Subject: Arc welding robot for our cells

Hello,

We build welding cells for makers of vehicle frames and want a six-axis arc welding robot with a hollow wrist. On our present arms the torch hose hangs outside, snags on fixtures and tears. We need 1,500 robots a year.

It must carry 16 kg, with the centre of gravity up to 120 mm in front of the tool flange. It must reach 1,636 mm from the first axis to the wrist centre. Fixtures stand all round it, so it has to cover the full circle, and the first axis should turn at 150 degrees a second or more. Cells run two shifts.

The torch package is up to 50 mm across and runs through the wrist. Our usual torch weighs 6 kg, with its centre of gravity and its wire tip 100 mm off the last axis. Play in that axis may move the tip by 0.1 mm at most. The torch mount has twelve M5 screws and a 4 mm dowel on a 69 mm circle.

The robot bolts to our bedplate with three M20 bolts, equally spaced on a 524 mm circle. The fixed base, with its sockets, must stay within a 700 mm square centred on the first axis. Our hoist allows 280 kg. Spatter, dust and splashes call for IP54. If control is lost, the three main axes must be caught mechanically at full speed and full load.

Our cabinet supplies a 600 V drive link and 24 V for brakes, and reads position data over RS-485. Its cables end in a size 16 B rectangular connector and an M23 round one.

We aim at a works cost of 14,000 euros without the cabinet. You are machine builders; please remember that your works has no gear grinder and no bevel gear generator.

Regards

**Design reasoning**

**What the stretched arm asks for**

The worst static case is the arm held out level. The load then hangs 680 + 696 + 200 + 120 = 1,696 mm from the second axis, A2, and asks for 16 × 9.81 × 1.70 = 266 N m. I estimate the link arm, arm housing and wrist at 31, 34 and 25 kg, centred about 0.34, 0.75 and 1.2 m out. They add 650 N m, so A2 must hold about 915 N m. With two shifts a day, I set this against rated torque and keep the peak for acceleration.

The link lengths follow from the reach. A2 stands 260 mm out from A1, the link is 680 mm, and the forearm is offset 188 mm and runs 670 mm forward. That gives 260 + 680 + √(188² + 670²) = 1,636 mm.

**A motor on each joint, without a balancer**

A spring balancer would allow a smaller A2 motor, but it adds a spring unit and two pivots. A 3.3 kW motor gives 10.5 N m; through 121:1 at about 85 % that is 1,080 N m. This covers the 915 N m, so the balancer goes.

A1 to A3 use bought cycloidal reducers that include their main bearings. A plain gearbox would need separate bearings and more large seats to machine. At 150 degrees a second A1 turns at 25 rpm. Its motor rides on the output, so the ratio is 120:1 and the motor runs at 3,000 rpm. Its rating of 1.9 kW at 6 N m corresponds to 3,020 rpm.

A3 needs about 310 N m and has 600. The reducers are rated at 1,225 N m on A1 and A2, and at 600 on A3. Twelve M12 screws on a 116 mm circle join the link to A2. By friction they hold 12 × 58 kN × 0.14 × 0.058 m = 5,650 N m, against a peak of 3,000.

**Keeping the middle of the wrist free**

The passage is 58 mm, for a 50 mm package. The A5 and A6 motors could sit behind the forearm and drive through nested tubes. The hollow shaft is already 70 mm outside. Two more tubes with 3 mm walls and 1 mm gaps would bring that to 86 mm, too much for the 72 mm bore of the A4 reducer.

I put both motors across the wrist body instead, one on each side of the hose, with toothed belts to the pivot. Their 4 kg costs A2 about 4 × 9.81 × 1.07 = 42 N m, which is affordable.

A4 turns through a bevel pair, a spur pair and a hollow strain wave reducer, 90:1 in all. A5 has a 16:24 belt and an 80:1 strain wave reducer. Its load is 16 × 9.81 × 0.32 = 50 N m, plus an estimated 7 for the head, against 67 rated. A4 sees about the same 57 N m when the head is bent square, and has 85. The torch asks 5.9 N m of A6, which has 36. The A4 and A5 reducers themselves are rated at 120 and 82 N m. A crossed roller bearing of 80 × 120 × 16 mm carries the tool flange.

**Close gears without a gear grinder**

A6 ends in a bevel pair and a 14:104 spur pair. Bought ground spiral bevels would run closer, but the cost aim speaks against them. I use straight bevels, milled last in steel that is sold hardened, so no heat treatment distorts them. A selected shim sets their mesh.

The spur pair needs 0.08 mm of backlash to allow for run-out. At a 52 mm radius that is 5.3 minutes of arc. The bevels' 0.06 mm at 24 mm, divided by the final ratio of 7.43, adds 1.2. Together they would move the wire tip by 0.19 mm, nearly twice the limit.

A second, narrow rim of teeth therefore turns on the ring gear's hub, and a ring spring turns it against the main rim, so that the two grip the pinion's teeth. The spring gives an estimated 144 N at 46 mm, or 6.6 N m, against the torch's 5.9. Of the gears' play, only the bevels' 1.2 minutes remain, 0.034 mm at the tip.

**Stopping an axis that turns more than once round**

A1 turns 185 degrees each way. A lug against one fixed block can't allow that, as it ends the travel before a full turn. The column's lug instead pushes a trailing stop along a guide, between two blocks on the reducer.

A rubber buffer big enough for the blow would need a long stroke. I use aluminium tubes that fold and are replaced after a hit. The stretched arm has about 175 kg m² about A1, so at 200 degrees a second it brings ½ × 175 × 3.49² = 1,070 J. A 30 mm tube with a 3 mm wall should fold at about 45 kN over 30 mm, which takes 1,350 J. A2 has the same tubes, and A3 has smaller ones.

**Castings that move, and one that doesn't**

The column, link arm, arm housing, wrist body and swivel head are sand-cast in A356 aluminium. In iron they would weigh about 2.6 times as much. A2 has only 165 N m to spare, and the column's extra mass would count against the hoist. The base stands still and is ductile iron. At 1,500 a year, cored sand castings suit these hollow shapes, and weldments would take far more labour. They need draft, 3 mm of stock on machined faces, and raised pads for seats. Reducer and motor seats above 100 mm are ground, since our boring head ends there.

The drum, collar and boxes are laser-cut sheet, rolled or folded, and need no press tools. The boxes' corners are then welded tight. The belt cover fits both sides of the wrist, so 3,000 a year share one injection mould.

**Cables round six joints**

The A1 reducer's 49 mm bore holds its input gear, which is 47 mm across at the top, so the harness can't go up the middle. It makes a loop round the pedestal, inside a drum with a PET liner. Conduits take it past A2 and over A3; between them it runs in a sleeve inside the hollow link arm. The wrist leads roll in a second loop under the collar.

The connection boxes stand at the sides of the rear portal. Behind it, their 95 mm depth would reach 385 mm from A1, outside the 350 mm allowed. One box holds the motor connector and earth bar. The other holds the resolver board, which reads all six motors and talks to the cabinet.

**Building it and getting back in**

The base gets its reducer and stops, then the column and the A1 motor. The A2 drive and link arm follow; the link's screws are reached through its windows. The arm housing is built with its A3 and A4 drives and bolted on as a unit. The wrist body comes next, then the swivel head, built on the bench. The bevel mesh is checked through an open bore before its cap is pressed in. Belts, harness and covers come last.

For service, each belt cover comes off with three screws, and the drum comes off with the boxes in place.

**Check against the brief**

- Payload: met statically on every axis; A2 and A5 are tightest, both at about 85 % of their rated torque. Acceleration is to be tested.
- Reach: met, 1,636 mm.
- Full circle: met, 370 degrees.
- A1 speed: met at the motor's rated speed. The planned 200 degrees a second needs 4,000 rpm, which the motor supplier must confirm.
- Torch package: met for size, 58 mm passage. Its bend at the ends of A5's travel is to be tested.
- Tip play: 0.034 mm calculated from the gears alone, to be tested with belt and keys. Above 6.6 N m the spur gear's play returns in one direction and the tip misses its limit, so welding moves must be checked against the 0.7 N m that the torch's weight leaves.
- Torch mount and bedplate bolts: met, with twelve M5 and a 4 mm dowel on 69 mm, and three 22 mm holes on 524 mm.
- Cabinet connections: the 16 B and M23 sizes match. The robot holds no drives, so the cabinet must have all six; the buyer has yet to confirm this, the pin layout and the RS-485 protocol.
- Base: met; the sockets reach 319 mm from A1, of 350 allowed.
- Mass: not shown yet. It is 245 kg nominal; with the base and column, my estimates add up to about 255, too near the hoist's 280 for a guess. The pieces' weights must be added up from the model before release.
- IP54: to be tested. The portal's lid has no gasket; the electrics sit in boxes with foam seals at the portal's sides. Only folded, each box would have holes about 3 mm wide at its corners and 1.5 mm slots beside its screw lips. As one box carries 600 V, these openings are welded tight on both, which adds some labour.
- Mechanical stops: with drive power cut, enough on paper on A1 and A2, to be tested; the falling arm brings A2 to about 1,150 of 1,350 J. Not shown on A3: its tube takes 26 kN × 11 mm = 286 J, for an estimated 240 J plus 36 J from the falling arm, and the 10 J left is less than these estimates may be out by. Missed on all three axes if the motor keeps pushing: A2's peak of 3,000 N m at 0.12 m, for instance, pushes with 25 kN and leaves at most 20 kN × 30 mm = 600 J for an estimated 920 J. Before release all three axes need longer or stronger tubes, sized against the motor's push and, on A2 and A3, the arm's weight as well; the stop pins and cast lugs must be checked for the new force. This may cost some travel, but A1 must keep its full circle. The model still has the present tubes, stop pins and lugs.
- Two shifts: to be tested. The cable loops are the weak spots. The conduit over A3 bends tighter than is usual for such hose, and the A4 loop has no margin. The conduit needs a wider bend or a hose rated for this one, and the A4 loop more room or finer cores. The life of gears and bearings is still to be worked out.
- 1,500 a year: the castings and the shared mould suit it; capacity is to be tested.
- Cost: not costed. Milled bevels, sheet covers without press tools and the shared cover serve it.

design.py (build123d, millimetres) builds the pieces and their assembly, and ends with product, the parts list, where each made piece names the folder of its shop programs. Its other words: bodies: what moves as one, the first standing still; joins: how the copies of a body hold; joints: a tree, each at 0 in the pose drawn; stops: copies that meet at the end of a range; couples: gears, screws, belts and cables; followers: pushed along until they touch; order: each copy with the way it comes from, and how far; show: about six seconds of the product at work; stands: false if it is held, hung or bolted down; mounted: what a wall, door or bench holds; pushed: stays until it is moved on; part_of: the larger machine; carries: the load of its use; yearly: how many are made in a year; spec: the ratings, loads, sizes and flows of such a product; drives: what moves each axis; tools: tool points with their payload; harnesses: wires and cables with their ends, holds and runs, cut to length. Part 1 of 5:

FILE: design.py
"""Six-axis arc welding robot with a hollow wrist: 16 kg payload, 1636 mm reach.

The arm points toward -y, the link arm stands on the -x side. Each link is built around its own joint.
"""
from collections import namedtuple
from functools import cache
from math import acos, asin, atan2, cos, degrees, hypot, pi, radians, sin, sqrt, tan

from build123d import *


# ---------------------------------------------------------------- axes
A2_OUT, A2_UP = 260, 675
LINK = 680
A4_UP, FOREARM = 188, 670
FLANGE_OUT = 200
HOSE_D = 58  # passage for the torch package
RANGES = {"A1": [-185, 185], "A2": [-65, 125], "A3": [-210, 64], "A4": [-165, 165], "A5": [-130, 130]}

# ---------------------------------------------------------------- shop allowances and standards
STOCK = 3  # on the machined faces of castings
DRAFT = 1.5
SLIP = 0.02  # off a shaft or spigot that is pushed in by hand
SPIGOT_PLAY = 0.03  # off the large spigots of the main reducers and their motors, h6 in H7
# Seats over 100 are milled and then ground to H7, as the boring head ends there; the three large castings go on the long-bed machine
TIGHT, SLIDING = 0.01, 0.01  # on the journal of a bearing, k5, and on its seat, H7: only the ring that turns under the load is pressed
PITCH = {3: 0.5, 4: 0.7, 5: 0.8, 6: 1, 8: 1.25, 10: 1.5, 12: 1.75, 16: 2, 20: 2.5}
TAP_DRILL = {3: 2.5, 4: 3.3, 5: 4.2, 6: 5, 8: 6.8, 10: 8.5, 12: 10.2, 16: 14}
CLEAR = {3: 3.4, 4: 4.5, 5: 5.5, 6: 6.6, 8: 9, 10: 11, 12: 13.5, 20: 22}
CAP_HEAD = {3: (5.5, 2.5), 4: (7, 3), 5: (8.5, 4), 6: (10, 5), 8: (13, 6), 10: (16, 8), 12: (18, 10)}  # ISO 4762: head, key
WASHERS = {4: (4.3, 9, 0.8), 5: (5.3, 10, 1), 6: (6.4, 12, 1.6), 10: (10.5, 20, 2), 12: (13, 24, 2.5)}  # ISO 7089, 300 HV
HEAVY_WASHER = (10.5, 25, 4)  # DIN 7349: 38 kN of preload bear on the column with 95 MPa
SEAL_LEAD = (2, 5)  # DIN 3760: off the radius, and along a shaft that is pushed into a lip seal
A4_KEY, A6_KEY, PULLEY_KEY = (3, 10), (3, 18), (4, 12)  # DIN 6885: width, length; each bevel wheel has two
OIL_PLUG, OIL_PITCH, OIL_SEAT = 10, 1, 24  # DIN 908 M10 x 1, and the spot face of its sealing ring
PIN_PLAY = 0.1  # a pin is pressed into one piece; where a spigot or another pin locates them already, the other hole is reamed this much larger
DRAW = 0.15  # left open where screws must clamp a bearing's ring, not their own joint
SHEET = 1.5  # sheet is bent on a radius of its thickness

# ---------------------------------------------------------------- bought drives
Motor = namedtuple("Motor", "side length flange pilot pcd screw shaft shaft_l seal key centre plug sockets")  # sockets: place, height of its pad
MOTOR_155 = Motor(155, 229, 20, 130, 165, 10, 32, 58, 47, 10, 6, 23, ((149, 5), (213, 5)))  # A2; IEC 60072 flange FF165
MOTOR_126 = Motor(126, 200, 14, 110, 130, 8, 24, 50, 40, 8, 6, 23, ((118, 5), (171, 5)))  # A1, A3; IEC 60072 flange FF130
MOTOR_72 = Motor(72, 175, 10, 60, 75, 5, 14, 30, 24, 5, 5, 17, ((84, 3), (158, 3)))  # A4; IEC 60072 flange FF75
MOTOR_60 = Motor(60, 172, 8, 50, 70, 4, 11, 30, 19, 4, 4, 17, ((126, 5), (157, 27)))  # A5, A6
Plug = namedtuple("Plug", "stub rise nose body reach")
PLUGS = {23: Plug(16, 26, 20, 27, 88), 17: Plug(12, 18, 14, 20, 66)}  # M23 x 1 and M17 x 1 round connectors
PILOT_L, PILOT_CORD = 3, 1.5  # an O-ring lies round the pilot of each motor that closes a gear chamber
MOTOR_SEAL_W, MOTOR_BEARING_Z = 7, 5  # a shaft seal in the pilot keeps the oil off the front bearing

Cycloid = namedtuple("Cycloid", "spigot flange nose output seat top neck length pcd count screw outputs")  # outputs: circle, thread
CYCLOID_L = Cycloid(216, 260, 206, 180, 42, 62, 82, 92, 238, 24, 8, ((116, 12), (156, 10)))  # A1, A2
CYCLOID_M = Cycloid(150, 190, 150, 136, 30, 46, 60, 68, 170, 16, 8, ((112, 10),))  # A3
CYCLOID_RATIO, OUT_SCREWS, OUT_THREAD = 121, 12, 19
INPUT_GEARS = {"A1": 172, "A2": 120, "A3": 85}  # how far each stands out of its motor
DOWEL_D, DOWEL = 8, [(42, 0)]  # clocks each link on its reducer

Wave = namedtuple("Wave", "outside spigot flange output length pcd count screw out_pcd out_count out_screw ratio")
WAVE_A4 = Wave(150, 120, 32, 124, 52, 138, 12, 5, 108, 12, 6, 30)  # hollow
WAVE_A5 = Wave(107, 86, 10, 64, 30, 96, 8, 5, 34, 6, 8, 80)
WAVE_HUB, WAVE_HUB_PCD = 90, 81
A4_INPUT_BEARINGS = {"rear": ((WAVE_HUB, 106, 8), -13), "front": ((80, 96, 8), 18)}  # on both sides of the wave generator: sizes, place
A4_ROLLER, A4_OUTPUT_SEAL, A4_CASE_END = ((104, 122, 14), 17), (104, 122, 7), 39  # the lip seal closes the oil bath before the output bearing
A5_PILOT, A5_PIN_PCD = (8, 19, 6), 50  # the input shaft's second bearing, a 698 in the flexspline's floor; the output's two dowels
BEARINGS = {6000: (10, 26, 8), 6001: (12, 28, 8), 6004: (20, 42, 12), "HK09": (9, 13, 8), "HK12": (12, 18, 12), 6901: (12, 24, 6), 6813: (65, 85, 10), 8016: (80, 120, 16)}
SEATS = {number: (outside + SLIDING, width) for number, (_, outside, width) in BEARINGS.items()}
CUP_TIGHT = 0.02  # off the seat of a drawn cup in steel, N6

# ---------------------------------------------------------------- base (origin on the floor)
FOOT_R, FOOT_WAIST, FOOT_H = 298, 240, 38
FOOT_RIM, FOOT_TIP = 45, 24  # its top falls from the drum to the tips of the lobes
FOOT_BOLT_PCD, FOOT_BOLT_Z = 524, 18
FOOT_NOTCH = (140, 180)  # half width, where it begins
FOOT_PINS, FOOT_DRAINS = [(-180, 212), (180, 212)], [(-195, 0), (-140, -135), (140, -135), (195, 0)]
PEDESTAL_R, PEDESTAL_WALL, PEDESTAL_TOP = (144, 134), 9, 306
DRUM_R, DRUM_TOP = 221, 387  # inside; its edge stays 5 under the disc, which is left as cast
DRUM_SCREWS_FRONT, DRUM_SCREWS_REAR, DRUM_SEAM = (110, 310), (328, 366), 3  # heights; the seam's angle beside them
KERB_R, KERB_TOP = (210, 216.5), 64  # the loop's lower strand lies against it
LINER_T = 3  # the A1 cable loop glides on it, flush over the seam tabs
WING_ANGLE, WING_SCREWS, WING_END = 41, (90, 291.5), 36  # the drum is screwed to the portal's wings above and below the boxes
PORTAL_X, PORTAL_Y, PORTAL_Z, PORTAL_WALL = 131, 290, (46, 300), 10
PORTAL_WINDOW = (222, 198, 70, 90)  # y, z, width, height
ENTRY, ENTRY_SCREWS, ENTRY_PITCH = (80, 118, 8), [(0, -53), (0, 53)], 17  # the plate that closes it, with an insert for each cable
EARTH_BAR, EARTH_BAR_Y, EARTH_WAYS, EARTH_PITCH = (6.5, 104, 10), 165, 10, 8  # in the motor box
LID_SCREWS = [(-110, 291), (110, 291)]
BOX_X, BOX_Y, BOX_Z = 226, (142, 286), (118, 279)
BOX_LIP, BOX_SCREWS = 22, [(y, z) for y in (206, 262) for z in (132, 265)]
BOX_SEAL, BOX_GAP = (8, 3), 2  # foam tape under each box's rim, and the bosses that limit its squeeze
POST_AT, POST_D, POST_H = (70, 252), 30, 70
POST_PINS = [(-10, 0), (10, 0)]
TYPE_PLATE = (217, 176, 194)  # width, height, middle
BOARD, BOARD_R, BOARD_T, BOARD_HOLES, BOARD_GAP = (120, 104), 3, 1.6, (108, 92), 8
BOARD_PORTS = {**{f"J{k}": (8, 49 - 14 * k) for k in range(1, 7)}, "J7": (36, 26), "J8": (36, -28)}  # pin 1 of each socket
DATA_NETS = {"J7": ["+24V", "GND", "DATA+", "DATA-"], "J8": ["+12V", "GND", "PROBE"]}
MOTOR_SOCKET_AT, DATA_SOCKETS_AT = (172, 195), [(-176, 228), (-176, 172)]  # x, z
HAN_WINDOW, HAN_HOLES = (35, 86), (32, 103)  # cut-out and screws of a size 16 B bulkhead housing
LOOP_R, LOOP_FIXED, LOOP_MOVING = 181, 38, 12  # A1 cable loop: radius, angles of its clamps
LOOP_TOE = (15, 4)  # these clamps point the loop inward, which eases its press on the drum

# ---------------------------------------------------------------- rotating column (origin under the disc)
COLUMN_Z = 392
DISC_R, DISC_T, DISC_PAD = 277, 16, 2
SKIRT_R, SKIRT_H = (142, 149), 60  # keeps the cable loop out of the A1 stop
TRACK_R, TRACK_H = (108, 134), 4  # faced under the disc: it keeps the trailing stop on its guide
DISC_HOLES, DISC_HOLE_R = (35, 205, 325), 250  # the fixture's screws go through them
RIM_GUARD, RIM_GUARD_R, RIM_GUARD_T = (104, 146), 232, 10  # from and to which angle; inner radius
CUP_R, CUP_WALL, CUP_LIP, CUP_WAIST = 152, 15, 104, (-10, 200)
A1_MOTOR_Z = 48
SHOULDER_R, SHOULDER_X = 145, (-76, 22)
SHOULDER_Z = A2_UP - COLUMN_Z
SHOULDER_TOE = -250
A2_SEAT_X, A2_RECESS_D = -60, CYCLOID_L.flange + 4
A2_RECESS_WALL = 10  # round that recess and behind it, against the hollow of the shoulder's leg
A2_LIP_END = 24  # from this angle above +y the room round the reducer runs out through the column's back, so that its lip ends blunt
HOOD = ((190, 40, -26), (198, 88, 48))  # ends of the cable hood's axis: radius, angle, height
HOOD_D, HOOD_BORE = 76, 62
GAUGE_A2, GAUGE_A3 = 163, 130  # radii of the zero gauges
GAUGE_PINS = {"A1": 38, "A2": 32, "A3": 69, "A4": 35, "A5": 36, "A6": 13.5}  # each feeler ends just short of its notch
NOTCH_DEPTH = 1.5  # of the 90 degree vee that marks each axis' zero

# ---------------------------------------------------------------- link arm (origin on A2)
LINK_R, LINK_X, LINK_WALL, LINK_TAPER = 90, -130, 13, 7
LINK_BOW = [(-150, -92), (-196, 0), (-255, 143), (-276, 260), (-279, 360), (-275, 470), (-251, 592), (-208, 680), (-152, 772)]  # x, z of the back
LINK_FLOOR = -146  # under the screws' washers
A2_FACE_X = A2_SEAT_X - (CYCLOID_L.length - CYCLOID_L.seat)
A3_FACE_X = -120
LINK_CLAMPS, LINK_CLAMP_X = (202, 534), -263  # under the heads of the screws in its back
# Inside, those screws hold a block that aims a conduit's clamp. tilt: with the bow; at, turn: of the clamp on it; outline: along and across
ClampBlock = namedtuple("ClampBlock", "tilt height at turn outline")
CLAMP_BLOCKS = {"Lower clamp block": ClampBlock(-10, 16, (19, 30), 42, ((-8, 40), (-25, 52))), "Upper clamp block": ClampBlock(11, 33, (-4, 21), 0, ((-15, 8), (-25, 46)))}
CLAMP_BLOCK_GRIP = 8
LINK_EDGE = 11  # radius along the beam's inner edges

# ---------------------------------------------------------------- arm housing (origin on A3)
ELBOW_R, ELBOW_X, ELBOW_PARTING, ELBOW_CUP_R = 104, (-98, 24), -35, 93
A3_SEAT_X = A3_FACE_X + CYCLOID_M.length - CYCLOID_M.seat
A3_MOTOR_X = -29
BULKHEAD_Y = (-134, -156)
COLLAR_R, COLLAR_Y = 104, (-140, -263)  # inside
COLLAR_SCREWS, COLLAR_SCREW_Y = ((20, 100), (228, 270)), -148  # angles on the upper and the lower half
COLLAR_FLANGE = (11, 3)  # width and thickness of the strips that join the halves
A4_SEAT_Y = -190
A4_MODULE, A4_TEETH, A4_GEAR_Y, A4_GEAR_W = 1.5, (48, 72), -161, 12
A4_SIDE_ANGLE = -17
A4_MOTOR_Y, A4_MOTOR_DROP, A4_MOTOR_TURN = -125, 112, 20
A4_SHAFT_GAP = 1  # before the end of the motor's shaft, so that the pinion is placed by its own bearing alone
GEARBOX_R, GEARBOX_BORE, GEARBOX_Y, GEARBOX_FLOOR = 51, 80, -82, -175
GEAR_CAP_PCD = 91
PRELOAD_SPRING = (21, 25.6, 2)  # as it sits: its 70 N hold the countershaft on its far bearing up to 10 g
A4_SEAL_Y = -147
WRIST_LOOP_R, WRIST_LOOP_FIXED, WRIST_LOOP_MOVING = 91, 75, 72  # A4 cable loop
GAUGE_BLOCK, GAUGE_BLOCK_AT = (25, 30, 52), (89.5, 7)  # carries the A4 gauge inside the collar
GAUGE_BLOCK_SCREWS, GAUGE_BLOCK_PINS, GAUGE_BLOCK_GRIP = [(-6, 6), (6, 6)], [(-7, -7), (7, -7)], 31
A4_GAUGE_Y = -235

BEVEL_MODULE, BEVEL_TEETH, BEVEL_FACE = 2, (12, 24), 8  # A4 and A6 share the pair; straight teeth
BEVEL_HUB, BEVEL_SHIM = (12, 33), 0.5  # from the apex to the wheel's front and to the shoulder behind it; a shim between them sets the mesh
BEVEL_DEPTH = (0.85, 1.05)  # stub teeth, in modules
BEVEL_BACKLASH, A4_BACKLASH, A6_BACKLASH = 0.06, 0.1, 0.08  # of each mesh, at the pitch line; a sprung rim takes up the last, which leaves 1.2 minutes of arc at the tool flange
PULLER_PCD = 19  # two M4 in each bevel wheel, to draw it off for another shim
# The shop has no gear grinder, so the bevels and the A4 spur pair are cut last, in steel that is sold heat-treated
# Only the slow A6 spur pair is hardened after hobbing, its ring by induction at the teeth; its backlash leaves 0.11 for run-out

# ---------------------------------------------------------------- wrist (origin where A4, A5 and A6 meet)
WRIST_FACE_Y = FOREARM + A4_SEAT_Y - WAVE_A4.length
RING_R, RING_Y = 107, (385, 405)
FORK_X = (95, 122)  # inner and outer face of an arm
FORK_END_R = 68
FORK_FLOOR, FORK_RIM = 104, 6
BRIDGE_Y, BRIDGE_BORE = (173, 212), 118  # a straight driver passes its bore to the screws of the A4 output
WRIST_BORE, WRIST_SKIRT, WRIST_HUB_R = 70, 11.5, 66
WRIST_MOTOR = (308, -62)  # y, z of the A6 motor; the A5 side is the same, turned about A4
MOTOR_WINDOW = (295, 80, 162, 124)  # y, z, width, height: the other side's motor goes in here
PLATE, PLATE_R, PLATE_SLOTS = (102, 66, 8), 16, (84, 36)
COVER_X, COVER_WALL, SPACER_L = 149.5, 2.5, 35
GASKET_T, GASKET_SQUEEZE = 3, 1
COVER_SCREWS = [(WRIST_MOTOR[0] + PLATE_SLOTS[0] / 2, WRIST_MOTOR[1] + PLATE_SLOTS[1] / 2), (202, -46), (66, -9)]
BELT_PITCH, BELT_W, BELT_X = 5, 12, 126  # HTD 5M
MOTOR_TEETH, A5_TEETH, A6_TEETH = 16, 24, 56
HEAD_X, HEAD_HUB_R = (-88, 90), 43
A5_FACE_X = -(FORK_FLOOR + WAVE_A5.flange - WAVE_A5.length)
NOSE_R, NOSE_Y, NOSE_CAP_Y = 72, (-119, -163), -196
NOSE_PCD, NOSE_SCREWS, NOSE_SCREW_Y = 132, 8, -183
A6_MODULE, A6_FINAL, A6_GEAR_Y, A6_GEAR_W = 1, (14, 104), -133, 14
A6_HUB, SPRUNG_PLAY, SPRUNG_W, SPRUNG_COLLAR = 86, 0.08, 3.5, (98, 7.2)  # a second, sprung rim of teeth turns on the ring gear's hub; its collar's diameter and height
SPRING_WIRE, SPRING_R, SPRING_FREE = 5.5, 46, 17  # spread by that angle, the ring spring holds a torch of 6 kg at 100 free of play
SPRING_RELIEF = 85  # the hub's diameter under the spring, which goes out of round as it is spread
SPRING_PIN, SPRING_PIN_L, SPRING_PIN_AT = 3, (20, 12), (255, 285)  # its ends bear on a pin of the ring gear and one of the sprung rim
A6_SHIFT = 0.3
A6_SHAFT_X = A6_MODULE * sum(A6_FINAL) / 2
A6_CARTRIDGE, A6_CARTRIDGE_Y, A6_DIMPLE = (22, 50.5), -109, (5, 0.7)  # holds a needle bearing on each side of the pinion; its set screw's place and depth
A6_BEARING_Y, A6_FLOOR_Y = -160, -132
TRUNNION_X = (86, 109, 117, 122)  # its spigot's end, the collar's faces, its nose
TRUNNION_SCREWS, TRUNNION_PIN = [(y, z) for y in (-13, 13) for z in (-22, 22)], [(0, 27)]
FLANGE_D, FLANGE_PCD, RING_GEAR_PCD, RING_GEAR_SUNK = 80, 69, 73, 4
A5_GAUGE_X, A5_GAUGE_R, A6_GAUGE_R = 113.5, 72, 46.5

# ---------------------------------------------------------------- end stops of the main axes
# At full speed, stretched out with 16 kg, A1 brings 1070 J, A2 920 J and A3 240 J. Each axis runs onto an aluminium tube that folds, and is renewed after a hit.
OVERRUN = 1  # degrees from the end of a range to its stop
BUFFER, BUFFER_X, BUFFER_Z = (30, 12, 8), -112, -90  # diameter, height, stud; its place on the link arm's lug
STOP_SLEEVE, STOP_SLEEVE_AT = (8.4, 14, 35), 157.5  # under one screw of the A2 reducer: the buffer lands on it where the range ends going back
BUFFER_Y = polar(CYCLOID_L.pcd / 2, STOP_SLEEVE_AT - RANGES["A2"][0])[0] + STOP_SLEEVE[1] / 2 + BUFFER[1]
Tube = namedtuple("Tube", "d wall length floor screw")
CRUSH_TUBE = Tube(30, 3, 48, 4, 5)  # folds at 45 kN over 30: 1350 J; the drives push with 25 kN at most
SMALL_TUBE = Tube(20, 2.5, 20, 4, 4)  # folds at 26 kN over 11: 290 J; the drive pushes with 16 kN at most
# A block on a reducer's flange. screws, pins: angles from its middle. The tube at each end is tangent to the circle lever at the angle turn, and sits back from there.
Stop = namedtuple("Stop", "inner outer height grip screws pins tube lever level turn back")
MAIN_STOP = Stop(105, 138, 46, 35, (-15, 0, 15), (-7.5, 7.5), CRUSH_TUBE, 120, 30, 35, 28)
A3_STOP = Stop(77, 105, 30, 20, (-11.25, 11.25), (0,), SMALL_TUBE, 94, 20, 23.5, 8)
STOP_PIN = (10, 28)  # hardened: each bears 61 kN in shear
MAIN_REACH, A3_REACH = (s.turn + degrees(atan2(s.tube.length - s.back, s.lever - s.tube.d / 2)) for s in (MAIN_STOP, A3_STOP))  # from a block's middle to a tube's tip
A1_STOP_AT, A2_STOP_AT, A3_STOP_AT = 180, 67.5, 273.75  # about each axis: A1 from +x, the others from +y
A1_BLOCKS = (-82.5, 82.5)  # A1 turns more than once round, so its stop trails on a guide between two blocks
GUIDE_R, GUIDE_H, GUIDE_HALF, GUIDE_GRIP, GUIDE_SCREWS = (109, 129), 14, 48, 5, (-37.5, -22.5, -7.5, 7.5, 22.5, 37.5)
SLIDER_R, SLIDER_H, SLIDER_HALF, SLIDER_LEGS, SLIDER_PLAY = (104.5, 137), 60.5, 12, 13, 0.2
SLIDER_TRAVEL = A1_BLOCKS[1] - MAIN_REACH - SLIDER_HALF
COLUMN_LUG_H, COLUMN_LUG_HALF = 16, SLIDER_TRAVEL - SLIDER_HALF - (RANGES["A1"][1] + OVERRUN - 180)
A2_BACK_LEVER = 127  # past its buffer, the link arm's rear edge lands on a tube in the column's flank; the sleeve's screw is renewed with that tube

# ---------------------------------------------------------------- cable hardware
CONDUIT_D, BUNDLE_D, CLAMP_RISE, CLAMP_SCREWS = 50.5, 29, 38, [(0, -16), (0, 16)]
ENTRY_BORES = {"Data entry": [5.4] * 6, "Motor entry": [7.5] * 3 + [7] * 3 + [4.2] * 3}  # resolver cables; motor cables and earth wires
CLIP_BORES, CLIP_EAR = {"Large clip": 16, "Cable clip": 13, "Loop clip": 12, "Small clip": 9}, 14
CLIP_RISE = {piece: bore / 2 + 1.5 for piece, bore in CLIP_BORES.items()}
BRACKET_T = 5


# ================================================================ places and patterns
WAYS = {"+x": (1, 0, 0), "-x": (-1, 0, 0), "+y": (0, 1, 0), "-y": (0, -1, 0), "+z": (0, 0, 1), "-z": (0, 0, -1)}
UP = (Align.CENTER, Align.CENTER, Align.MIN)
DOWN = (Align.CENTER, Align.CENTER, Align.MAX)
MIDDLE = ((0, 0),)


def face(way, x=0, y=0, z=0):
    """A work plane that looks that way. Its first axis is x, or y where it looks along x."""
    return Plane((x, y, z), x_dir=(0, 1, 0) if way[1] == "x" else (1, 0, 0), z_dir=WAYS[way])


def on(plane, u=0, v=0, w=0, turn=0, flip=False):
    """A plane shifted and turned within another; flipped, it looks the other way."""
    return Plane(plane.location * Pos(u, v, w) * Rot(0, 0, turn) * Rot(180 * flip, 0, 0))


def radial(plane, r, angle, w=0):
    """A plane on a cylinder about the plane's normal, looking outward."""
    return Plane(plane.location * Rot(0, 0, angle) * Pos(r, 0, w) * Rot(0, 90, 0))


def tangential(plane, r, angle, w, way):
    """A plane through the other's normal, looking along the turn (way 1) or against it."""
    return Plane(plane.location * Rot(0, 0, angle) * Pos(r, 0, w) * Rot(-90 * way, 0, 0))


def polar(r, angle):
    return r * cos(radians(angle)), r * sin(radians(angle))


def ring(pcd, count, first=0):
    return [polar(pcd / 2, first + 360 * k / count) for k in range(count)]


def corners(u, v):
    return [(a * u / 2, b * v / 2) for a in (-1, 1) for b in (-1, 1)]


def tangent(point, centre, r, side):
    """Where a line from the point touches the circle."""
    du, dv = point[0] - centre[0], point[1] - centre[1]
    u, v = polar(r, degrees(atan2(dv, du) + side * acos(r / hypot(du, dv))))
    return centre[0] + u, centre[1] + v


# ================================================================ features, used inside BuildPart
Cut = namedtuple("Cut", "kind plane spots d depth more")
MACHINING = []  # the cut features of what has been built, in their order, for the shop's programs


def boss(plane, d, height, draft=DRAFT, mode=Mode.ADD):
    spun([(0, 0), (d / 2, 0), (d / 2 - height * tan(radians(draft)), height), (0, height)], plane, mode)


def pad(plane, u, v, r, height, draft=0, mode=Mode.ADD):
    with BuildSketch() as outline:
        RectangleRounded(u, v, r)
    prism(plane, outline.sketch, height, draft, mode)


def shrunk(points, by):
    """The corners of an anticlockwise outline, moved in."""
    spots, moved = [Vector(*p[:2]) for p in points], []
    for k, (p, at) in enumerate(zip(points, spots)):
        a, b = (Vector(0, 0, 1).cross(way).normalized() for way in (at - spots[k - 1], spots[(k + 1) % len(spots)] - at))
        to = at + (a + b) * (by / (1 + a.dot(b)))
        moved.append((to.X, to.Y, *[r - by if a.cross(b).Z > 0 else r + by for r in p[2:]]))
    return moved


def rounded(points):
    """A closed outline through (u, v) or (u, v, corner radius)."""
    spots, arcs, ends = [Vector(*p[:2]) for p in points], [], []
    for k, (p, at) in enumerate(zip(points, spots)):
        start = end = at
        if len(p) == 3:
            back, ahead = (spots[k - 1] - at).normalized(), (spots[(k + 1) % len(spots)] - at).normalized()
            half = acos(back.dot(ahead)) / 2
            start, end = at + back * (p[2] / tan(half)), at + ahead * (p[2] / tan(half))
            arcs.append(Edge.make_three_point_arc(start, at + (back + ahead).normalized() * (p[2] / sin(half) - p[2]), end))
        ends.append((start, end))
    lines = [Edge.make_line(a[1], b[0]) for a, b in zip(ends, ends[1:] + ends[:1]) if (a[1] - b[0]).length > 1e-6]
    sheet = Face(Wire.combine(lines + arcs)[0])
    return sheet if sheet.normal_at().Z > 0 else -sheet


def prism(plane, outline, height, draft=0, mode=Mode.ADD):
    add(plane * extrude(outline, height, dir=(0, 0, 1), taper=draft, mode=Mode.PRIVATE), mode=mode)


def spun(points, plane=Plane.XY, mode=Mode.ADD):
    """A section of (radius, height) points, revolved about the plane's normal."""
    revolve(plane * (Plane.XZ * rounded(points)), Axis(plane.origin, plane.z_dir), mode=mode)


def tube(bore, outside, z0, z1, mode=Mode.ADD):
    spun([(bore / 2, z0), (outside / 2, z0), (outside / 2, z1), (bore / 2, z1)], mode=mode)


def stepped(start, steps, lead):
    """(radius, height) points of (diameter, up to) steps. Each free corner is chamfered: lead is negative in a bore."""
    points, z = [], start
    for k, (d, to) in enumerate(steps):
        r, size = d / 2, abs(lead)
        free = [d > 0 and (not 0 <= j < len(steps) or (d - steps[j][0]) / lead > 2.5) for j in (k - 1, k + 1)]
        points += [(r - lead, z), (r, z + size)] if free[0] else [(r, z)]
        points += [(r, to - size), (r - lead, to)] if free[1] else [(r, to)]
        z = to
    return points


def seal_lead(d, end, way):
    """(radius, height) points of the cone on a shaft's upper end (way 1) or lower end that leads it into a seal."""
    return [(d / 2, end - way * SEAL_LEAD[1]), (d / 2 - SEAL_LEAD[0], end)][::way]


def turned(start, outside, inside=None, lead=0.5, outline=None):
    """A turned body along z, from (diameter, up to) steps outside and inside, or with an outline of its own."""
    outer = outline or stepped(start, outside, lead)
    inner = stepped(start, inside or [(0, outer[-1][1])], -lead)
    spun(outer + inner[::-1])
    MACHINING.append(Cut("turned", Plane.XY, MIDDLE, 0, 0, (outer, inner)))


def inner_groove(bore, d, z, width):
    tube(bore - 1, d, z, z + width, Mode.SUBTRACT)
    MACHINING.append(Cut("inner groove", Plane.XY.offset(z), MIDDLE, d, width, bore))


def seat(plane, d, depth, spots=MIDDLE, lead=0.0):
    """A flat-bottomed round recess. One with a lead-in is a fit."""
    with Locations(plane), Locations(*spots):
        Cylinder(d / 2, depth, align=DOWN, mode=Mode.SUBTRACT)
        if lead:
            Cone(d / 2, d / 2 + lead, lead, align=DOWN, mode=Mode.SUBTRACT)
    MACHINING.append(Cut("seat", plane, spots, d, depth, lead))


def motor_seat(plane, m):
    """The seat of a motor's pilot, with a recess that squeezes its O-ring by a fifth."""
    seat(plane, m.pilot + 4, 0.8 * PILOT_CORD)
    seat(plane.offset(-0.8 * PILOT_CORD), m.pilot, PILOT_L + 1 - 0.8 * PILOT_CORD, lead=0.3)


def faced(plane, d, stock=STOCK + 1, spots=MIDDLE):
    """Takes off what stands above the plane, within a circle."""
    seat(plane.offset(stock), d, stock, spots)


def back_faced(plane, d, depth, bore):
    """A recess that is cut from behind, through a bore."""
    boss(plane.offset(-depth), d, depth, 0, Mode.SUBTRACT)
    MACHINING.append(Cut("back", on(plane, flip=True), MIDDLE, d, depth, bore))


def pocket(plane, u, v, r, depth):
    pad(plane.offset(-depth), u, v, r, depth, mode=Mode.SUBTRACT)
    MACHINING.append(Cut("pocket", plane, MIDDLE, 2 * r, depth, (u, v)))


def rim_faced(plane, points, width):
    """Takes the stock off a rim of that width, whose outer edge has these corners."""
    prism(plane, rounded(shrunk(points, -3)) - rounded(shrunk(points, width + 3)), STOCK + 1, mode=Mode.SUBTRACT)
    MACHINING.append(Cut("rim", plane.offset(STOCK + 1), MIDDLE, width, STOCK + 1, plane * rounded(shrunk(points, width / 2)).outer_wire()))


def degated(plane, width, depth):
    """The flat that is left where a casting's gate was milled off; the plane's first axis points out of it."""
    pocket(on(plane, 8), 16, width, 7, depth)


def slot(plane, length, width, depth, spots=MIDDLE):
    with BuildSketch(plane) as outline:
        with Locations(*spots):
            SlotOverall(length, width)
    extrude(outline.sketch, depth, dir=-plane.z_dir, mode=Mode.SUBTRACT)
    MACHINING.append(Cut("slot", plane, spots, width, depth, length))


def holes(plane, spots, section):
    """Holes of one section of (diameter, down to) steps, ending in the point of a 140 degree drill."""
    points, z = [(0, 0)], 0
    for d, to in section:
        points, z = points + [(d / 2, -z), (d / 2, -to)], to
    tool = Solid.revolve(Plane.XZ * rounded(points + [(0, -z - d / 2 * tan(radians(20)))]), 360, Axis.Z)
    with Locations(plane), Locations(*spots):
        add(tool, mode=Mode.SUBTRACT)


def drilled(plane, d, depth, spots=MIDDLE):
    holes(plane, spots, [(d, depth)])
    MACHINING.append(Cut("drilled", plane, spots, d, depth, None))


def reamed(plane, d, depth, spots=MIDDLE):
    holes(plane, spots, [(d, depth), (d - 0.2, depth + 1)])
    MACHINING.append(Cut("reamed", plane, spots, d, depth, (d - 0.2, depth + 1)))


def tapped(plane, m, depth, spots=MIDDLE, fine=None):
    core = (m - fine if fine else TAP_DRILL[m], depth + 3 * (fine or PITCH[m]))
    holes(plane, spots, [(m, depth), core])
    MACHINING.append(Cut("tapped", plane, spots, m, depth, core))


def oil_port(plane, depth):
    tapped(plane, OIL_PLUG, depth, fine=OIL_PITCH)


def zero_notch(plane, length):
    """The vee that a gauge's feeler drops into; it runs along the plane's first axis."""
    top = NOTCH_DEPTH + 0.5
    prism(Plane(plane.location * face("+x", -length / 2, 0, -NOTCH_DEPTH).location), rounded([(0, 0), (top, top), (-top, top)]), length, mode=Mode.SUBTRACT)
    for end in (-length / 2, length / 2):
        spun([(0, 0), (top, top), (0, top)], on(plane, end, w=-NOTCH_DEPTH, turn=90), Mode.SUBTRACT)
    MACHINING.append(Cut("notch", plane, [(-length / 2, 0), (length / 2, 0)], 2 * NOTCH_DEPTH, NOTCH_DEPTH, None))


def keyway(bore, width, z0, z1, turn=0):
    """The hub's keyway to DIN 6885, toward +x or turned from there."""
    reach = bore / 2 + key_proud(width) + 0.3
    with Locations(on(Plane.XY, w=z0, turn=turn)):
        Box(reach, width, z1 - z0, align=(Align.MIN, Align.CENTER, Align.MIN), mode=Mode.SUBTRACT)
    MACHINING.append(Cut("keyway", Plane.XY.offset(z1), MIDDLE, width, z1 - z0, (reach, turn)))


def key_proud(width):
    return {3: 1.2, 4: 1.5, 5: 2, 8: 3, 10: 3}[width]


def hexagon(plane, flats, height, mode=Mode.ADD):
    with BuildSketch(plane) as outline:
        RegularPolygon(flats / 2, 6, major_radius=False)
    extrude(outline.sketch, height, mode=mode)


def level(edges, axis, at):
    """Those edges that lie flat at that place along the axis."""
    k = "xyz".index(axis)
    return [e for e in edges if all(abs(tuple(e @ t)[k] - at) < 0.01 for t in (0, 0.3, 0.7))]


def rectangle(u, v, r):
    return rounded([(a * u / 2, b * v / 2, r) for a, b in ((-1, -1), (1, -1), (1, 1), (-1, 1))])


def panel(plane, outline, t=SHEET):
    """The part of a sheet that stays flat. The plane is its outer face and looks inward."""
    prism(plane, rounded(outline), t)
    MACHINING.append(Cut("panel", plane, MIDDLE, t, 0, None))
    return plane


def flange(parent, u, v, turn, width, outline, t=SHEET):
    """A square bend that starts at (u, v) of the parent, and the flange behind it, whose plane is returned."""
    edge = on(parent, u, v, turn=turn)
    section = edge * (Plane.XZ * rounded([(-width / 2, 0), (width / 2, 0), (width / 2, t), (-width / 2, t)]))
    revolve(section, Axis(edge.from_local_coords((0, 0, 2 * t)), edge.x_dir), 90)
    plane = Plane(edge.location * Pos(0, 2 * t, 2 * t) * Rot(90, 0, 0))
    prism(plane, rounded(outline), t)
    MACHINING.append(Cut("flange", plane, MIDDLE, t, width, (parent, u, v, turn)))
    return plane


def sector(r0, r1, z0, z1, start, end, mode=Mode.ADD, draft=0):
    lean = abs(z1 - z0) * tan(radians(draft))
    revolve(on(Plane.XY, turn=start) * (Plane.XZ * rounded([(r0, z0), (r1, z0), (r1 - lean, z1), (r0 + lean, z1)])), Axis.Z, end - start, mode=mode)


def arc_outline(r0, r1, start, end, corner=0, back=0):
    """Its ends are radial."""
    with BuildSketch(mode=Mode.PRIVATE) as outline:
        with BuildLine():
            inner, outer = (CenterArc((0, 0), r, start + degrees(asin(back / r)), end - start - 2 * degrees(asin(back / r))) for r in (r0, r1))
            Line(inner @ 0, outer @ 0)
            Line(inner @ 1, outer @ 1)
        make_face()
        if corner:
            fillet(outline.vertices(), corner)
    return outline.sketch.face()


def profiled(outline, height):
    """A block that is milled round its outline."""
    prism(Plane.XY, outline, height)
    MACHINING.append(Cut("profile", Plane.XY.offset(height), MIDDLE, 0, height, outline))


def shaped_pocket(plane, outline, corner, depth):
    prism(plane.offset(-depth), outline, depth, mode=Mode.SUBTRACT)
    MACHINING.append(Cut("shaped", plane, MIDDLE, 2 * corner, depth, outline))


def flank_angle(r, module, teeth, backlash, shift=0):
    """Half the angle, in radians, that a 20 degree involute tooth takes up at that radius. Each gear of a pair gives half the backlash."""
    involute = lambda angle: tan(angle) - angle
    base = module * teeth / 2 * cos(radians(20))
    return (pi / 2 + 2 * shift * tan(radians(20)) - backlash / 2 / module) / teeth + involute(radians(20)) - involute(acos(min(base / r, 1)))


def gashed(gap, count):
    with PolarLocations(0, count):
        add(gap, mode=Mode.SUBTRACT)


def spur_teeth(module, teeth, z0, z1, backlash, shift=0):
    """Cuts the teeth into a blank; one of them points along +x."""
    pitch = module * teeth / 2
    root, tip = pitch + module * (shift - 1.25), pitch + module * (shift + 1.05)
    foot = max(root, pitch * cos(radians(20)))
    with BuildSketch(Plane.XY.offset(z0), mode=Mode.PRIVATE) as gap:
        with BuildLine():
            side = lambda r, way: polar(r, 180 / teeth + way * (180 / teeth - degrees(flank_angle(r, module, teeth, backlash, shift))))
            for way in (-1, 1):
                ThreePointArc(side(foot, way), side((foot + tip) / 2, way), side(tip, way))
            Line(side(tip, -1), side(tip, 1)) if teeth > 30 else Polyline(side(tip, -1), polar(tip + module, 180 / teeth), side(tip, 1))
            Polyline(side(foot, -1), *([side(root, -1), side(root, 1)] if foot > root else []), side(foot, 1))
        make_face()
    gashed(extrude(gap.sketch, z1 - z0, dir=(0, 0, 1), mode=Mode.PRIVATE), teeth)
    MACHINING.append(Cut("teeth", Plane.XY.offset(z1), MIDDLE, module, z1 - z0, (teeth, shift, backlash / 2)))


CONE = BEVEL_MODULE * hypot(*BEVEL_TEETH) / 2


def on_cone(teeth, along, above):
    """(radius, height) of a bevel gear's point, so far from the apex and so many modules above the pitch cone."""
    angle, h = asin(BEVEL_MODULE * teeth / 2 / CONE), above * BEVEL_MODULE * along / CONE
    return along * sin(angle) + h * cos(angle), along * cos(angle) - h * sin(angle)


def bevel_flank(teeth, along, above, side):
    """A point on one side of the tooth gap that lies on +x: the involute of the back cone, drawn in toward the apex."""
    virtual = teeth / cos(asin(BEVEL_MODULE * teeth / 2 / CONE))
    half = (pi - virtual * flank_angle(BEVEL_MODULE * (virtual / 2 + above), BEVEL_MODULE, virtual, BEVEL_BACKLASH)) / teeth
    r, z = on_cone(teeth, along, above)
    return Vector(r * cos(half), side * r * sin(half), z)


def bevel_teeth(teeth, first=0):
    """Cuts the teeth into a blank whose apex is the origin; one gap lies at the angle first."""
    tip, root, sections = BEVEL_DEPTH[0] + 0.25, -BEVEL_DEPTH[1], []
    for along in (CONE - BEVEL_FACE - 3, CONE + 1):
        left, right = (Edge.make_spline([bevel_flank(teeth, along, root + (tip - root) * k / 8, side) for k in range(9)]) for side in (-1, 1))
        sections.append(Wire([Edge.make_line(right @ 0, left @ 0), left, Edge.make_line(left @ 1, right @ 1), right]))
    gashed(Solid.make_loft(sections, ruled=True).rotate(Axis.Z, first), teeth)
    MACHINING.append(Cut("bevel", Plane.XY, MIDDLE, BEVEL_MODULE, BEVEL_FACE, (teeth, first)))


def pulley_d(teeth):
    return teeth * BELT_PITCH / pi - 1.14


BELT_GROOVE = (1.6, 2.2, 0.5)  # HTD 5M: radius and depth of a groove, radius of the tips beside it


def groove_centres(teeth):
    """Of the groove on +x, and of the tip radius that blends it into the rim on its +y side."""
    (r, depth, tip), rim = BELT_GROOVE, pulley_d(teeth) / 2
    a, b = rim - depth + r, rim - tip
    return Vector(a, 0), Vector(polar(b, degrees(acos((a * a + b * b - (r + tip) ** 2) / (2 * a * b)))))


def belt_teeth(teeth, plane, width):
    (r, _, tip), (root, crest) = BELT_GROOVE, groove_centres(teeth)
    inward, outward = (root - crest).normalized(), crest.normalized()
    flank = [crest + way * tip for way in (inward, (inward + outward).normalized(), outward)]
    other = [Vector(p.X, -p.Y) for p in flank]
    with BuildSketch(mode=Mode.PRIVATE) as gap:
        with BuildLine():
            ThreePointArc(*flank)
            ThreePointArc(*other)
            ThreePointArc(flank[0], (root.X - r, 0), other[0])
            Polyline(flank[2], flank[2] * 1.1, other[2] * 1.1, other[2])
        make_face()
    gashed(plane * extrude(gap.sketch, width, dir=(0, 0, -1), mode=Mode.PRIVATE), teeth)
    MACHINING.append(Cut("grooves", plane, MIDDLE, 2 * r, width, teeth))


# ================================================================ base
PEDESTAL = face("+z", z=PEDESTAL_TOP)
FOOT_BOLTS = ring(FOOT_BOLT_PCD, 3, 30)
LOOP_CLAMP = on(face("+z", *polar(LOOP_R, LOOP_FIXED), FOOT_H), turn=LOOP_FIXED + 90 - LOOP_TOE[0])
FOOT_HOLLOW, A1_SUMP = 27, PEDESTAL_TOP - CYCLOID_L.seat - 8
ENTRY_SEATS = [face(way, side * (PORTAL_X - PORTAL_WALL), *PORTAL_WINDOW[:2]) for way, side in (("+x", -1), ("-x", 1))]
WING_HOLES = [radial(Plane.XY, DRUM_R, 90 + side * WING_ANGLE, z) for side in (-1, 1) for z in WING_SCREWS]
WING_HOLES_OUT = [hole.offset(SHEET) for hole in WING_HOLES]
A1_DRAIN, A1_DRAIN_R = face("+y", 0, PEDESTAL_R[0] + 6, A1_SUMP - 26), 94  # behind the portal's lid, below the sump
EARTH = face("+y", 0, PEDESTAL_R[0] + 6, 150)
POST_SEAT = on(face("+z", *POST_AT, PORTAL_Z[1]), turn=-15)


@cache
def foot_outline():
    with BuildSketch() as outline:
        with BuildLine():
            ThreePointArc(polar(FOOT_R, 20), polar(FOOT_R, 90), polar(FOOT_R, 160))
            ThreePointArc(polar(FOOT_R, 160), polar(FOOT_WAIST, 210), polar(FOOT_R, 260))
            ThreePointArc(polar(FOOT_R, 260), polar(FOOT_R, 270), polar(FOOT_R, 280))
            ThreePointArc(polar(FOOT_R, 280), polar(FOOT_WAIST, 330), polar(FOOT_R, 20))
        make_face()
        fillet(outline.vertices(), 40)
    return outline.sketch

@cache
def base_casting():
    low, high = PEDESTAL_R
    with BuildPart() as portal:  # carries the boxes; the harness passes through it
        prism(face("+z", z=PORTAL_Z[0]), rounded([(-PORTAL_X, 150), (PORTAL_X, 150), (PORTAL_X, PORTAL_Y, 4), (-PORTAL_X, PORTAL_Y, 4)]), PORTAL_Z[1] - PORTAL_Z[0])
        with BuildSketch(face("+z", z=FOOT_H - 6)):
            Circle(DRUM_R)
            Polygon((0, 0), polar(400, WING_END), polar(400, 180 - WING_END), align=None, mode=Mode.INTERSECT)
        extrude(amount=PORTAL_Z[1] - FOOT_H + 6)
        Cylinder(DRUM_R - PORTAL_WALL, PORTAL_Z[1], align=UP, mode=Mode.SUBTRACT)
        pad(face("+y", z=PORTAL_Z[1] / 2 - 18), 2 * (PORTAL_X - PORTAL_WALL), PORTAL_Z[1], 8, PORTAL_Y, mode=Mode.SUBTRACT)
        pad(face("+y", z=PORTAL_Z[1] / 2 - PORTAL_WALL), 2 * (PORTAL_X - PORTAL_WALL), PORTAL_Z[1], 8, PORTAL_Y - 18, mode=Mode.SUBTRACT)
        pad(face("+x", -BOX_X, *PORTAL_WINDOW[:2]), *PORTAL_WINDOW[2:], 15, 2 * BOX_X, mode=Mode.SUBTRACT)
        pad(face("-z", 0, 172, PORTAL_Z[1]), 90, 108, 4, PORTAL_WALL)
        for way, side in (("-x", -1), ("+x", 1)):
            for y, z in BOX_SCREWS:
                boss(face(way, side * PORTAL_X, y, z), 13, BOX_GAP)
    with BuildPart() as part:
        prism(face("+z", z=-STOCK), foot_outline(), FOOT_RIM + STOCK, 9)
        spun([(0, -STOCK), (FOOT_R + 2, -STOCK), (FOOT_R + 2, FOOT_TIP), (DRUM_R + 3, FOOT_RIM), (DRUM_R - 5, FOOT_RIM), (DRUM_R - 8, FOOT_H, 3), (0, FOOT_H)], mode=Mode.INTERSECT)
        fillet([e for e in part.edges() if all(FOOT_TIP < (e @ at).Z < FOOT_RIM and hypot((e @ at).X, (e @ at).Y) > DRUM_R + 5 for at in (0, 1))], 9)
        pad(face("-z", 0, FOOT_NOTCH[1] + 95, FOOT_RIM), 2 * FOOT_NOTCH[0], 200, 12, FOOT_RIM + STOCK, 4, Mode.SUBTRACT)
        for angle in (30, 150, 270):
            pad(on(face("-z", *polar(290, angle), FOOT_RIM), turn=-angle), 122, 88, 34, FOOT_RIM - FOOT_BOLT_Z - 2, 12, Mode.SUBTRACT)
        for pin in FOOT_PINS:
            boss(face("+z", *pin, FOOT_TIP + 2), 18, 12, -15, mode=Mode.SUBTRACT)
        spun([(0, 30), (low + 20, 30), (low + 20, FOOT_H), (low, FOOT_H, 10), (high, PEDESTAL_TOP + STOCK), (0, PEDESTAL_TOP + STOCK)])
        spun([(0, -STOCK), (216, -STOCK), (212, FOOT_HOLLOW, 8), (low - PEDESTAL_WALL, FOOT_HOLLOW, 14),
              (high - PEDESTAL_WALL + 2, A1_SUMP - 10, 16), (0, A1_SUMP - 10)], mode=Mode.SUBTRACT)
        spun([(0, A1_SUMP), (CYCLOID_L.spigot / 2 - STOCK - 2, A1_SUMP, 4), (CYCLOID_L.spigot / 2 - STOCK, PEDESTAL_TOP + STOCK), (0, PEDESTAL_TOP + STOCK)], mode=Mode.SUBTRACT)
        for angle in (12, 48, 132, 168, 252, 288):  # ribs from the pedestal to the bolts
            pad(on(face("-z", *polar(185, angle), FOOT_HOLLOW + 3), turn=-angle), 76, 12, 4, FOOT_HOLLOW, 3)
        for top in (EARTH, A1_DRAIN):
            boss(top.offset(-17), 22, 17 + STOCK, 0)
        pad(face("-z", 0, A1_DRAIN_R + 13, A1_SUMP - 9), 24, 50, 11, A1_SUMP + 4 - A1_DRAIN.origin.Z)  # round the drain's way
        add(portal.part)
        inner, outer = KERB_R
        kerb = rounded([(inner - 9, FOOT_H), (inner - 9, FOOT_H - 1), (outer, FOOT_H - 1), (outer - 0.7, KERB_TOP, 2), (inner + 0.7, KERB_TOP, 2), (inner, FOOT_H, 5)])
        revolve(on(Plane.XY, turn=179 - WING_END) * (Plane.XZ * kerb), Axis.Z, 182 + 2 * WING_END)
        boss(POST_SEAT, POST_D + 4, STOCK)
    return part.part


def make_base():
    with BuildPart() as part:
        add(base_casting())
        faced(face("-z"), 2 * FOOT_R + 4)
        faced(PEDESTAL, 2 * PEDESTAL_R[1] + 4)
        seat(PEDESTAL, CYCLOID_L.spigot, CYCLOID_L.seat + 2, lead=1)
        tapped(PEDESTAL, CYCLOID_L.screw, 18, ring(CYCLOID_L.pcd, CYCLOID_L.count, 7.5))
        faced(face("+z", z=FOOT_BOLT_Z), 46, spots=FOOT_BOLTS)
        seat(face("+z", z=FOOT_BOLT_Z), CLEAR[20], FOOT_BOLT_Z + 0.5, FOOT_BOLTS)
        reamed(face("+z", z=FOOT_TIP + 2), 8, FOOT_TIP + 6, FOOT_PINS)  # for the floor's locating pins
        drilled(face("+z", z=FOOT_H), 8, 13, FOOT_DRAINS)
        drilled(LOOP_CLAMP, CLEAR[6], 13, CLAMP_SCREWS)
        faced(POST_SEAT, POST_D + 8)
        drilled(POST_SEAT, CLEAR[8], PORTAL_WALL + 1)
        reamed(POST_SEAT, 4, 6.5, POST_PINS)
        tapped(face("+y", y=PORTAL_Y), 5, 11, [(x, -z) for x, z in LID_SCREWS])
        drilled(face("+x", PORTAL_X + BOX_GAP), CLEAR[5], PORTAL_WALL + BOX_GAP + 1, BOX_SCREWS)
        drilled(face("-x", -PORTAL_X - BOX_GAP), CLEAR[5], PORTAL_WALL + BOX_GAP + 1, [(y, -z) for y, z in BOX_SCREWS])
        for side in ENTRY_SEATS:
            tapped(on(side, w=-PORTAL_WALL, flip=True), 4, PORTAL_WALL + 2, ENTRY_SCREWS)
        for hole in WING_HOLES:
            tapped(hole, 5, PORTAL_WALL + 2)
        for top in (EARTH, A1_DRAIN):
            faced(top, OIL_SEAT)  # bare metal under the earth lug and the sealing ring
        oil_port(A1_DRAIN, 11)
        drilled(A1_DRAIN, 8, A1_DRAIN.origin.Y - A1_DRAIN_R + 3)
        drilled(face("+z", 0, A1_DRAIN_R, A1_SUMP), 7, A1_SUMP - A1_DRAIN.origin.Z)
        tapped(EARTH, 6, 22)
    return part.part


# ================================================================ rotating column
A1_MOTOR_SEAT = face("+z", z=A1_MOTOR_Z)
A1_FACE = face("-z", z=PEDESTAL_TOP + CYCLOID_L.length - CYCLOID_L.seat - COLUMN_Z)
A1_SCREW_Z, A1_SCREW, A1_SCREWS = 24, CYCLOID_L.outputs[1][1], ring(CYCLOID_L.outputs[1][0], OUT_SCREWS)
A1_FILLER = on(A1_MOTOR_SEAT, *polar(85, 15), turn=15)
A2_MOTOR_SEAT = face("+x", SHOULDER_X[1] - 2, -A2_OUT, SHOULDER_Z)
A2_SEAT = face("-x", A2_SEAT_X, -A2_OUT, SHOULDER_Z)
HOOD_ENDS = [Vector(*polar(r, angle), z) for r, angle, z in HOOD]
HOOD_AXIS = Plane(HOOD_ENDS[0], z_dir=HOOD_ENDS[1] - HOOD_ENDS[0])
HOOD_L = (HOOD_ENDS[1] - HOOD_ENDS[0]).length
UNDER_CLAMP = on(face("-z", *polar(LOOP_R, LOOP_MOVING)), turn=90 - LOOP_MOVING + LOOP_TOE[1])
DISC_CLAMP = on(face("+z", -187, 60, DISC_T), turn=78)
A1_GAUGE = face("+z", *POST_AT, DISC_T + 4)
A2_GAUGE = face("+x", -42, -A2_OUT, SHOULDER_Z + GAUGE_A2)
COLUMN_OIL = [on(A2_MOTOR_SEAT, v=v) for v in (-97, 97)]
LEG_HOLES = [face("-x", x, y, z) for x, y, z in ((-81, -190, 115), (-87, -178, 70))]  # each on its spot face
SHOULDER_HOLES = [spot for first in (79, 90, 101) for spot in ring(220, 2, first)]
CUP_WINDOW = (8, 47, 30, 56)  # y, z, width, height; it drains the cup
SHOULDER_BACK = tangent(CUP_WAIST, (-A2_OUT, SHOULDER_Z), SHOULDER_R, 1)
LINK_CREST = face("+y", LINK_X - LINK_EDGE, LINK_R + LINK_EDGE * (1 - tan(radians(45 + LINK_TAPER / 2))), A2_BACK_LEVER)  # in the link arm's frame
BACK_TUBE_SEAT = Plane(Pos(0, -A2_OUT, SHOULDER_Z) * Rot(RANGES["A2"][0] - OVERRUN, 0, 0) * LINK_CREST.location * Pos(0, 0, CRUSH_TUBE.length) * Rot(180, 0, 0))
COLUMN_GATE = on(face("-z", 0, DISC_R - 2.2), turn=-90)
COLUMN_CLIP = on(face("+z", 172, -20, DISC_T), turn=-90)
GUARD = face("+z", -22, 232, DISC_T)
GUARD_SCREWS = [(-16, 22), (16, 22)]
RIM_SEAT = face("+z", z=DISC_T - RIM_GUARD_T)
RIM_SCREWS = [polar(255, RIM_GUARD[0] + 5), polar(255, RIM_GUARD[1] - 5)]
STOP_PAD = on(face("+z", *polar(250, RIM_GUARD[1] + 6), DISC_T + 9), turn=RIM_GUARD[1] + 6)


def gauge_hole(plane, axis, wall=None):
    tapped(plane, 8, 14)
    drilled(plane, 6, (wall or GAUGE_PINS[axis]) + 1)


@cache
def column_tower():
    """The cup round the A1 motor and the shoulder that grows out of it, under one slanted back."""
    centre, lip, toe = (-A2_OUT, SHOULDER_Z), (CUP_R + 10, CUP_LIP - 8), (SHOULDER_TOE + 4, 6)
    left, right = SHOULDER_X
    with BuildPart() as part:
        plan = [(left - 4, -450), (right + 4, -450), (right + 4, -218, 60), (305, CUP_R, CUP_R - 2), (-228, CUP_R, CUP_R - 2), (left - 4, -205, 60)]
        prism(face("+z", z=6), rounded(plan), 450, 1.2)
        with BuildSketch(Plane.YZ.offset(-DISC_R)):
            with BuildLine():
                back, front = SHOULDER_BACK, tangent(toe, centre, SHOULDER_R, -1)
                Polyline(front, toe, (lip[0], 6), lip)
                FilletPolyline(lip, CUP_WAIST, back, radius=500)
                ThreePointArc(back, (-A2_OUT - SHOULDER_R, SHOULDER_Z), front)
            make_face()
        extrude(amount=2 * DISC_R, dir=(1, 0, 0), mode=Mode.INTERSECT)
        fillet([e for e in part.edges() if e.center().Z > 7 and not (e.geom_type == GeomType.LINE and max(abs((e % 0).X), abs((e % 0).Z)) > 0.99)], 4)
    return part.part


@cache
def column_casting():
    inside = CUP_R - CUP_WALL - 4
    with BuildPart() as hood:
        spun([(0, -40), (HOOD_D / 2, -40), (HOOD_D / 2, HOOD_L, 3), (0, HOOD_L)], HOOD_AXIS)
        split(bisect_by=Plane.XY.offset(4))
    with BuildPart() as niche:  # the arch in the cup's front wall
        spun([(0, 60), (inside + 4, 60), (inside + 5, 150), (inside + 5, 240, 83), (inside - 17, 320), (0, 320)])
        pad(face("-y", -28, 0, 185), 110, 172, 54, CUP_R, mode=Mode.INTERSECT)
    with BuildPart() as leg:  # the shoulder's leg is cored from below
        prism(face("+x", SHOULDER_X[0] + 13), rounded([(-146, -1), (-212, -1), (-212, 20), (-236, 24, 8), (-316, 150, 8), (-200, 158, 30), (-146, 190, 5)]),
              SHOULDER_X[1] - SHOULDER_X[0] - 26)
        boss(A2_SEAT.offset(-A2_RECESS_WALL), A2_RECESS_D + 2 * A2_RECESS_WALL, 2 * A2_RECESS_WALL, -DRAFT, Mode.SUBTRACT)
    with BuildPart() as part:
        hub, lug = A1_FACE.origin.Z - 6 - STOCK, 180 - A1_STOP_AT
        skirt = [(SKIRT_R[0], 0, 2), (SKIRT_R[0] + 1.1, -SKIRT_H), (SKIRT_R[1] - 1.1, -SKIRT_H, 2), (SKIRT_R[1], 0, 2)]
        spun([(0, hub), (99, hub), (100, 0, 3), *skirt, (DISC_R, 0), (DISC_R - 1, DISC_T, 5), (0, DISC_T)])
        add(column_tower())
        fillet([e for e in level(part.edges(), "z", DISC_T) if e.length < 1000], 5)
        add(hood.part)
        spun([(0, DISC_T + 4), (inside, DISC_T + 4, 10), (inside + 2, 150), (inside + 2, 240, 80), (inside - 20, 320), (inside - 20, 360), (0, 360)], Plane.XY, Mode.SUBTRACT)
        add(niche.part, mode=Mode.SUBTRACT)
        pad(face("+x", inside - 12, *CUP_WINDOW[:2]), *CUP_WINDOW[2:], 4, 40, mode=Mode.SUBTRACT)
        prism(face("+x", -139), rounded([(-152, 186, 3), (-152, 112, 3), (-114, 112, 4)]), 40, mode=Mode.SUBTRACT)  # pocket in the flank
        boss(face("+z", z=DISC_T), 196, A1_MOTOR_Z + STOCK - DISC_T, 3)
        spun([(0, hub), (26, hub), (26, -15), (49, -15, 6), (51, A1_MOTOR_Z + 10), (0, A1_MOTOR_Z + 10)], mode=Mode.SUBTRACT)  # room for the input gear and the oil
        pad(on(A1_FILLER, -22, w=-44), 58, 13, 6, 14, mode=Mode.SUBTRACT)  # cored oil way
        prism(face("+x", SHOULDER_X[0] - 13), rounded([(-244, 134, 3), (-168, DISC_T - 4), (-154, DISC_T - 4), (-230, 134, 3)]), 16)  # rib on the leg
        for plane, r in ((BACK_TUBE_SEAT, CRUSH_TUBE.d / 2 + 2), (face("+z", -114, -88, 135), 8)):  # corbel under the rear crush tube
            with BuildSketch(plane):
                Circle(r)
        loft()
        boss(BACK_TUBE_SEAT, CRUSH_TUBE.d + 3, 60, -4, Mode.SUBTRACT)
        boss(HOOD_AXIS.offset(-40), HOOD_BORE, HOOD_L + 42, 0, mode=Mode.SUBTRACT)
        middle, along = (HOOD_ENDS[0] + HOOD_ENDS[1]) / 2, HOOD_AXIS.z_dir
        with BuildSketch(Plane((middle.X, middle.Y, -1), x_dir=(along.X, along.Y, 0), z_dir=(0, 0, 1))):  # blunts the edge that the cables pass
            Ellipse(60, 28)
        extrude(amount=10, mode=Mode.SUBTRACT)
        add(leg.part, mode=Mode.SUBTRACT)
        boss(A2_MOTOR_SEAT.offset(-6), 248, 6 + STOCK, 0)
        boss(A2_MOTOR_SEAT.offset(STOCK), 256, 150, -2, mode=Mode.SUBTRACT)
        shoulder_face = A2_SEAT.offset(19)
        boss(shoulder_face, 2 * SHOULDER_R - 5, 100, -2, mode=Mode.SUBTRACT)
        prism(shoulder_face, rounded([(0, 0), polar(2 * SHOULDER_R, -90), polar(2 * SHOULDER_R, -A2_LIP_END)]), 50, -2, Mode.SUBTRACT)
        boss(A2_SEAT.offset(STOCK), CYCLOID_L.flange - 2, 20, 0, mode=Mode.SUBTRACT)
        boss(A2_SEAT.offset(-CYCLOID_L.seat - 10), CYCLOID_L.spigot - 2 * STOCK - 3, 58, -DRAFT, mode=Mode.SUBTRACT)
        boss(A2_MOTOR_SEAT.offset(-30), 100, 40, 0, mode=Mode.SUBTRACT)
        pad(on(A2_GAUGE, v=-10, w=-GAUGE_PINS["A2"]), 30, 46, 4, GAUGE_PINS["A2"])
        boss(face("+z", -52, -A2_OUT + 62, SHOULDER_Z + 115), 22, 30, 0)
        pad(on(face("-z", *POST_AT), turn=15), 56, 40, 6, 18, 2)
        boss(face("+z", *POST_AT, DISC_T - 8), 26, 12, 3)
        pad(STOP_PAD.offset(-12), 42, 40, 8, 12, 3)  # for an optional range stop
        pad(on(face("+z", *polar(DISC_HOLE_R - 1, DISC_HOLES[0]), DISC_T - 1), turn=DISC_HOLES[0]), 34, 84, 8, DISC_PAD + 1, 3)
        prism(face("-z", z=1), rounded([polar(r, lug + way * COLUMN_LUG_HALF) for way in (-1, 1) for r in (SKIRT_R[0] + 4, 96)[::way]]), COLUMN_LUG_H + 1, 1.1)  # drives the trailing stop
        sector(*TRACK_R, 1, -TRACK_H - STOCK, COLUMN_LUG_HALF + 5 - lug, 355 - COLUMN_LUG_HALF - lug, draft=DRAFT)
        sector(RIM_GUARD_R - 1, DISC_R + 1, RIM_SEAT.origin.Z, DISC_T + 1, RIM_GUARD[0] - 0.3, RIM_GUARD[1] + 0.3, Mode.SUBTRACT)
    return part.part
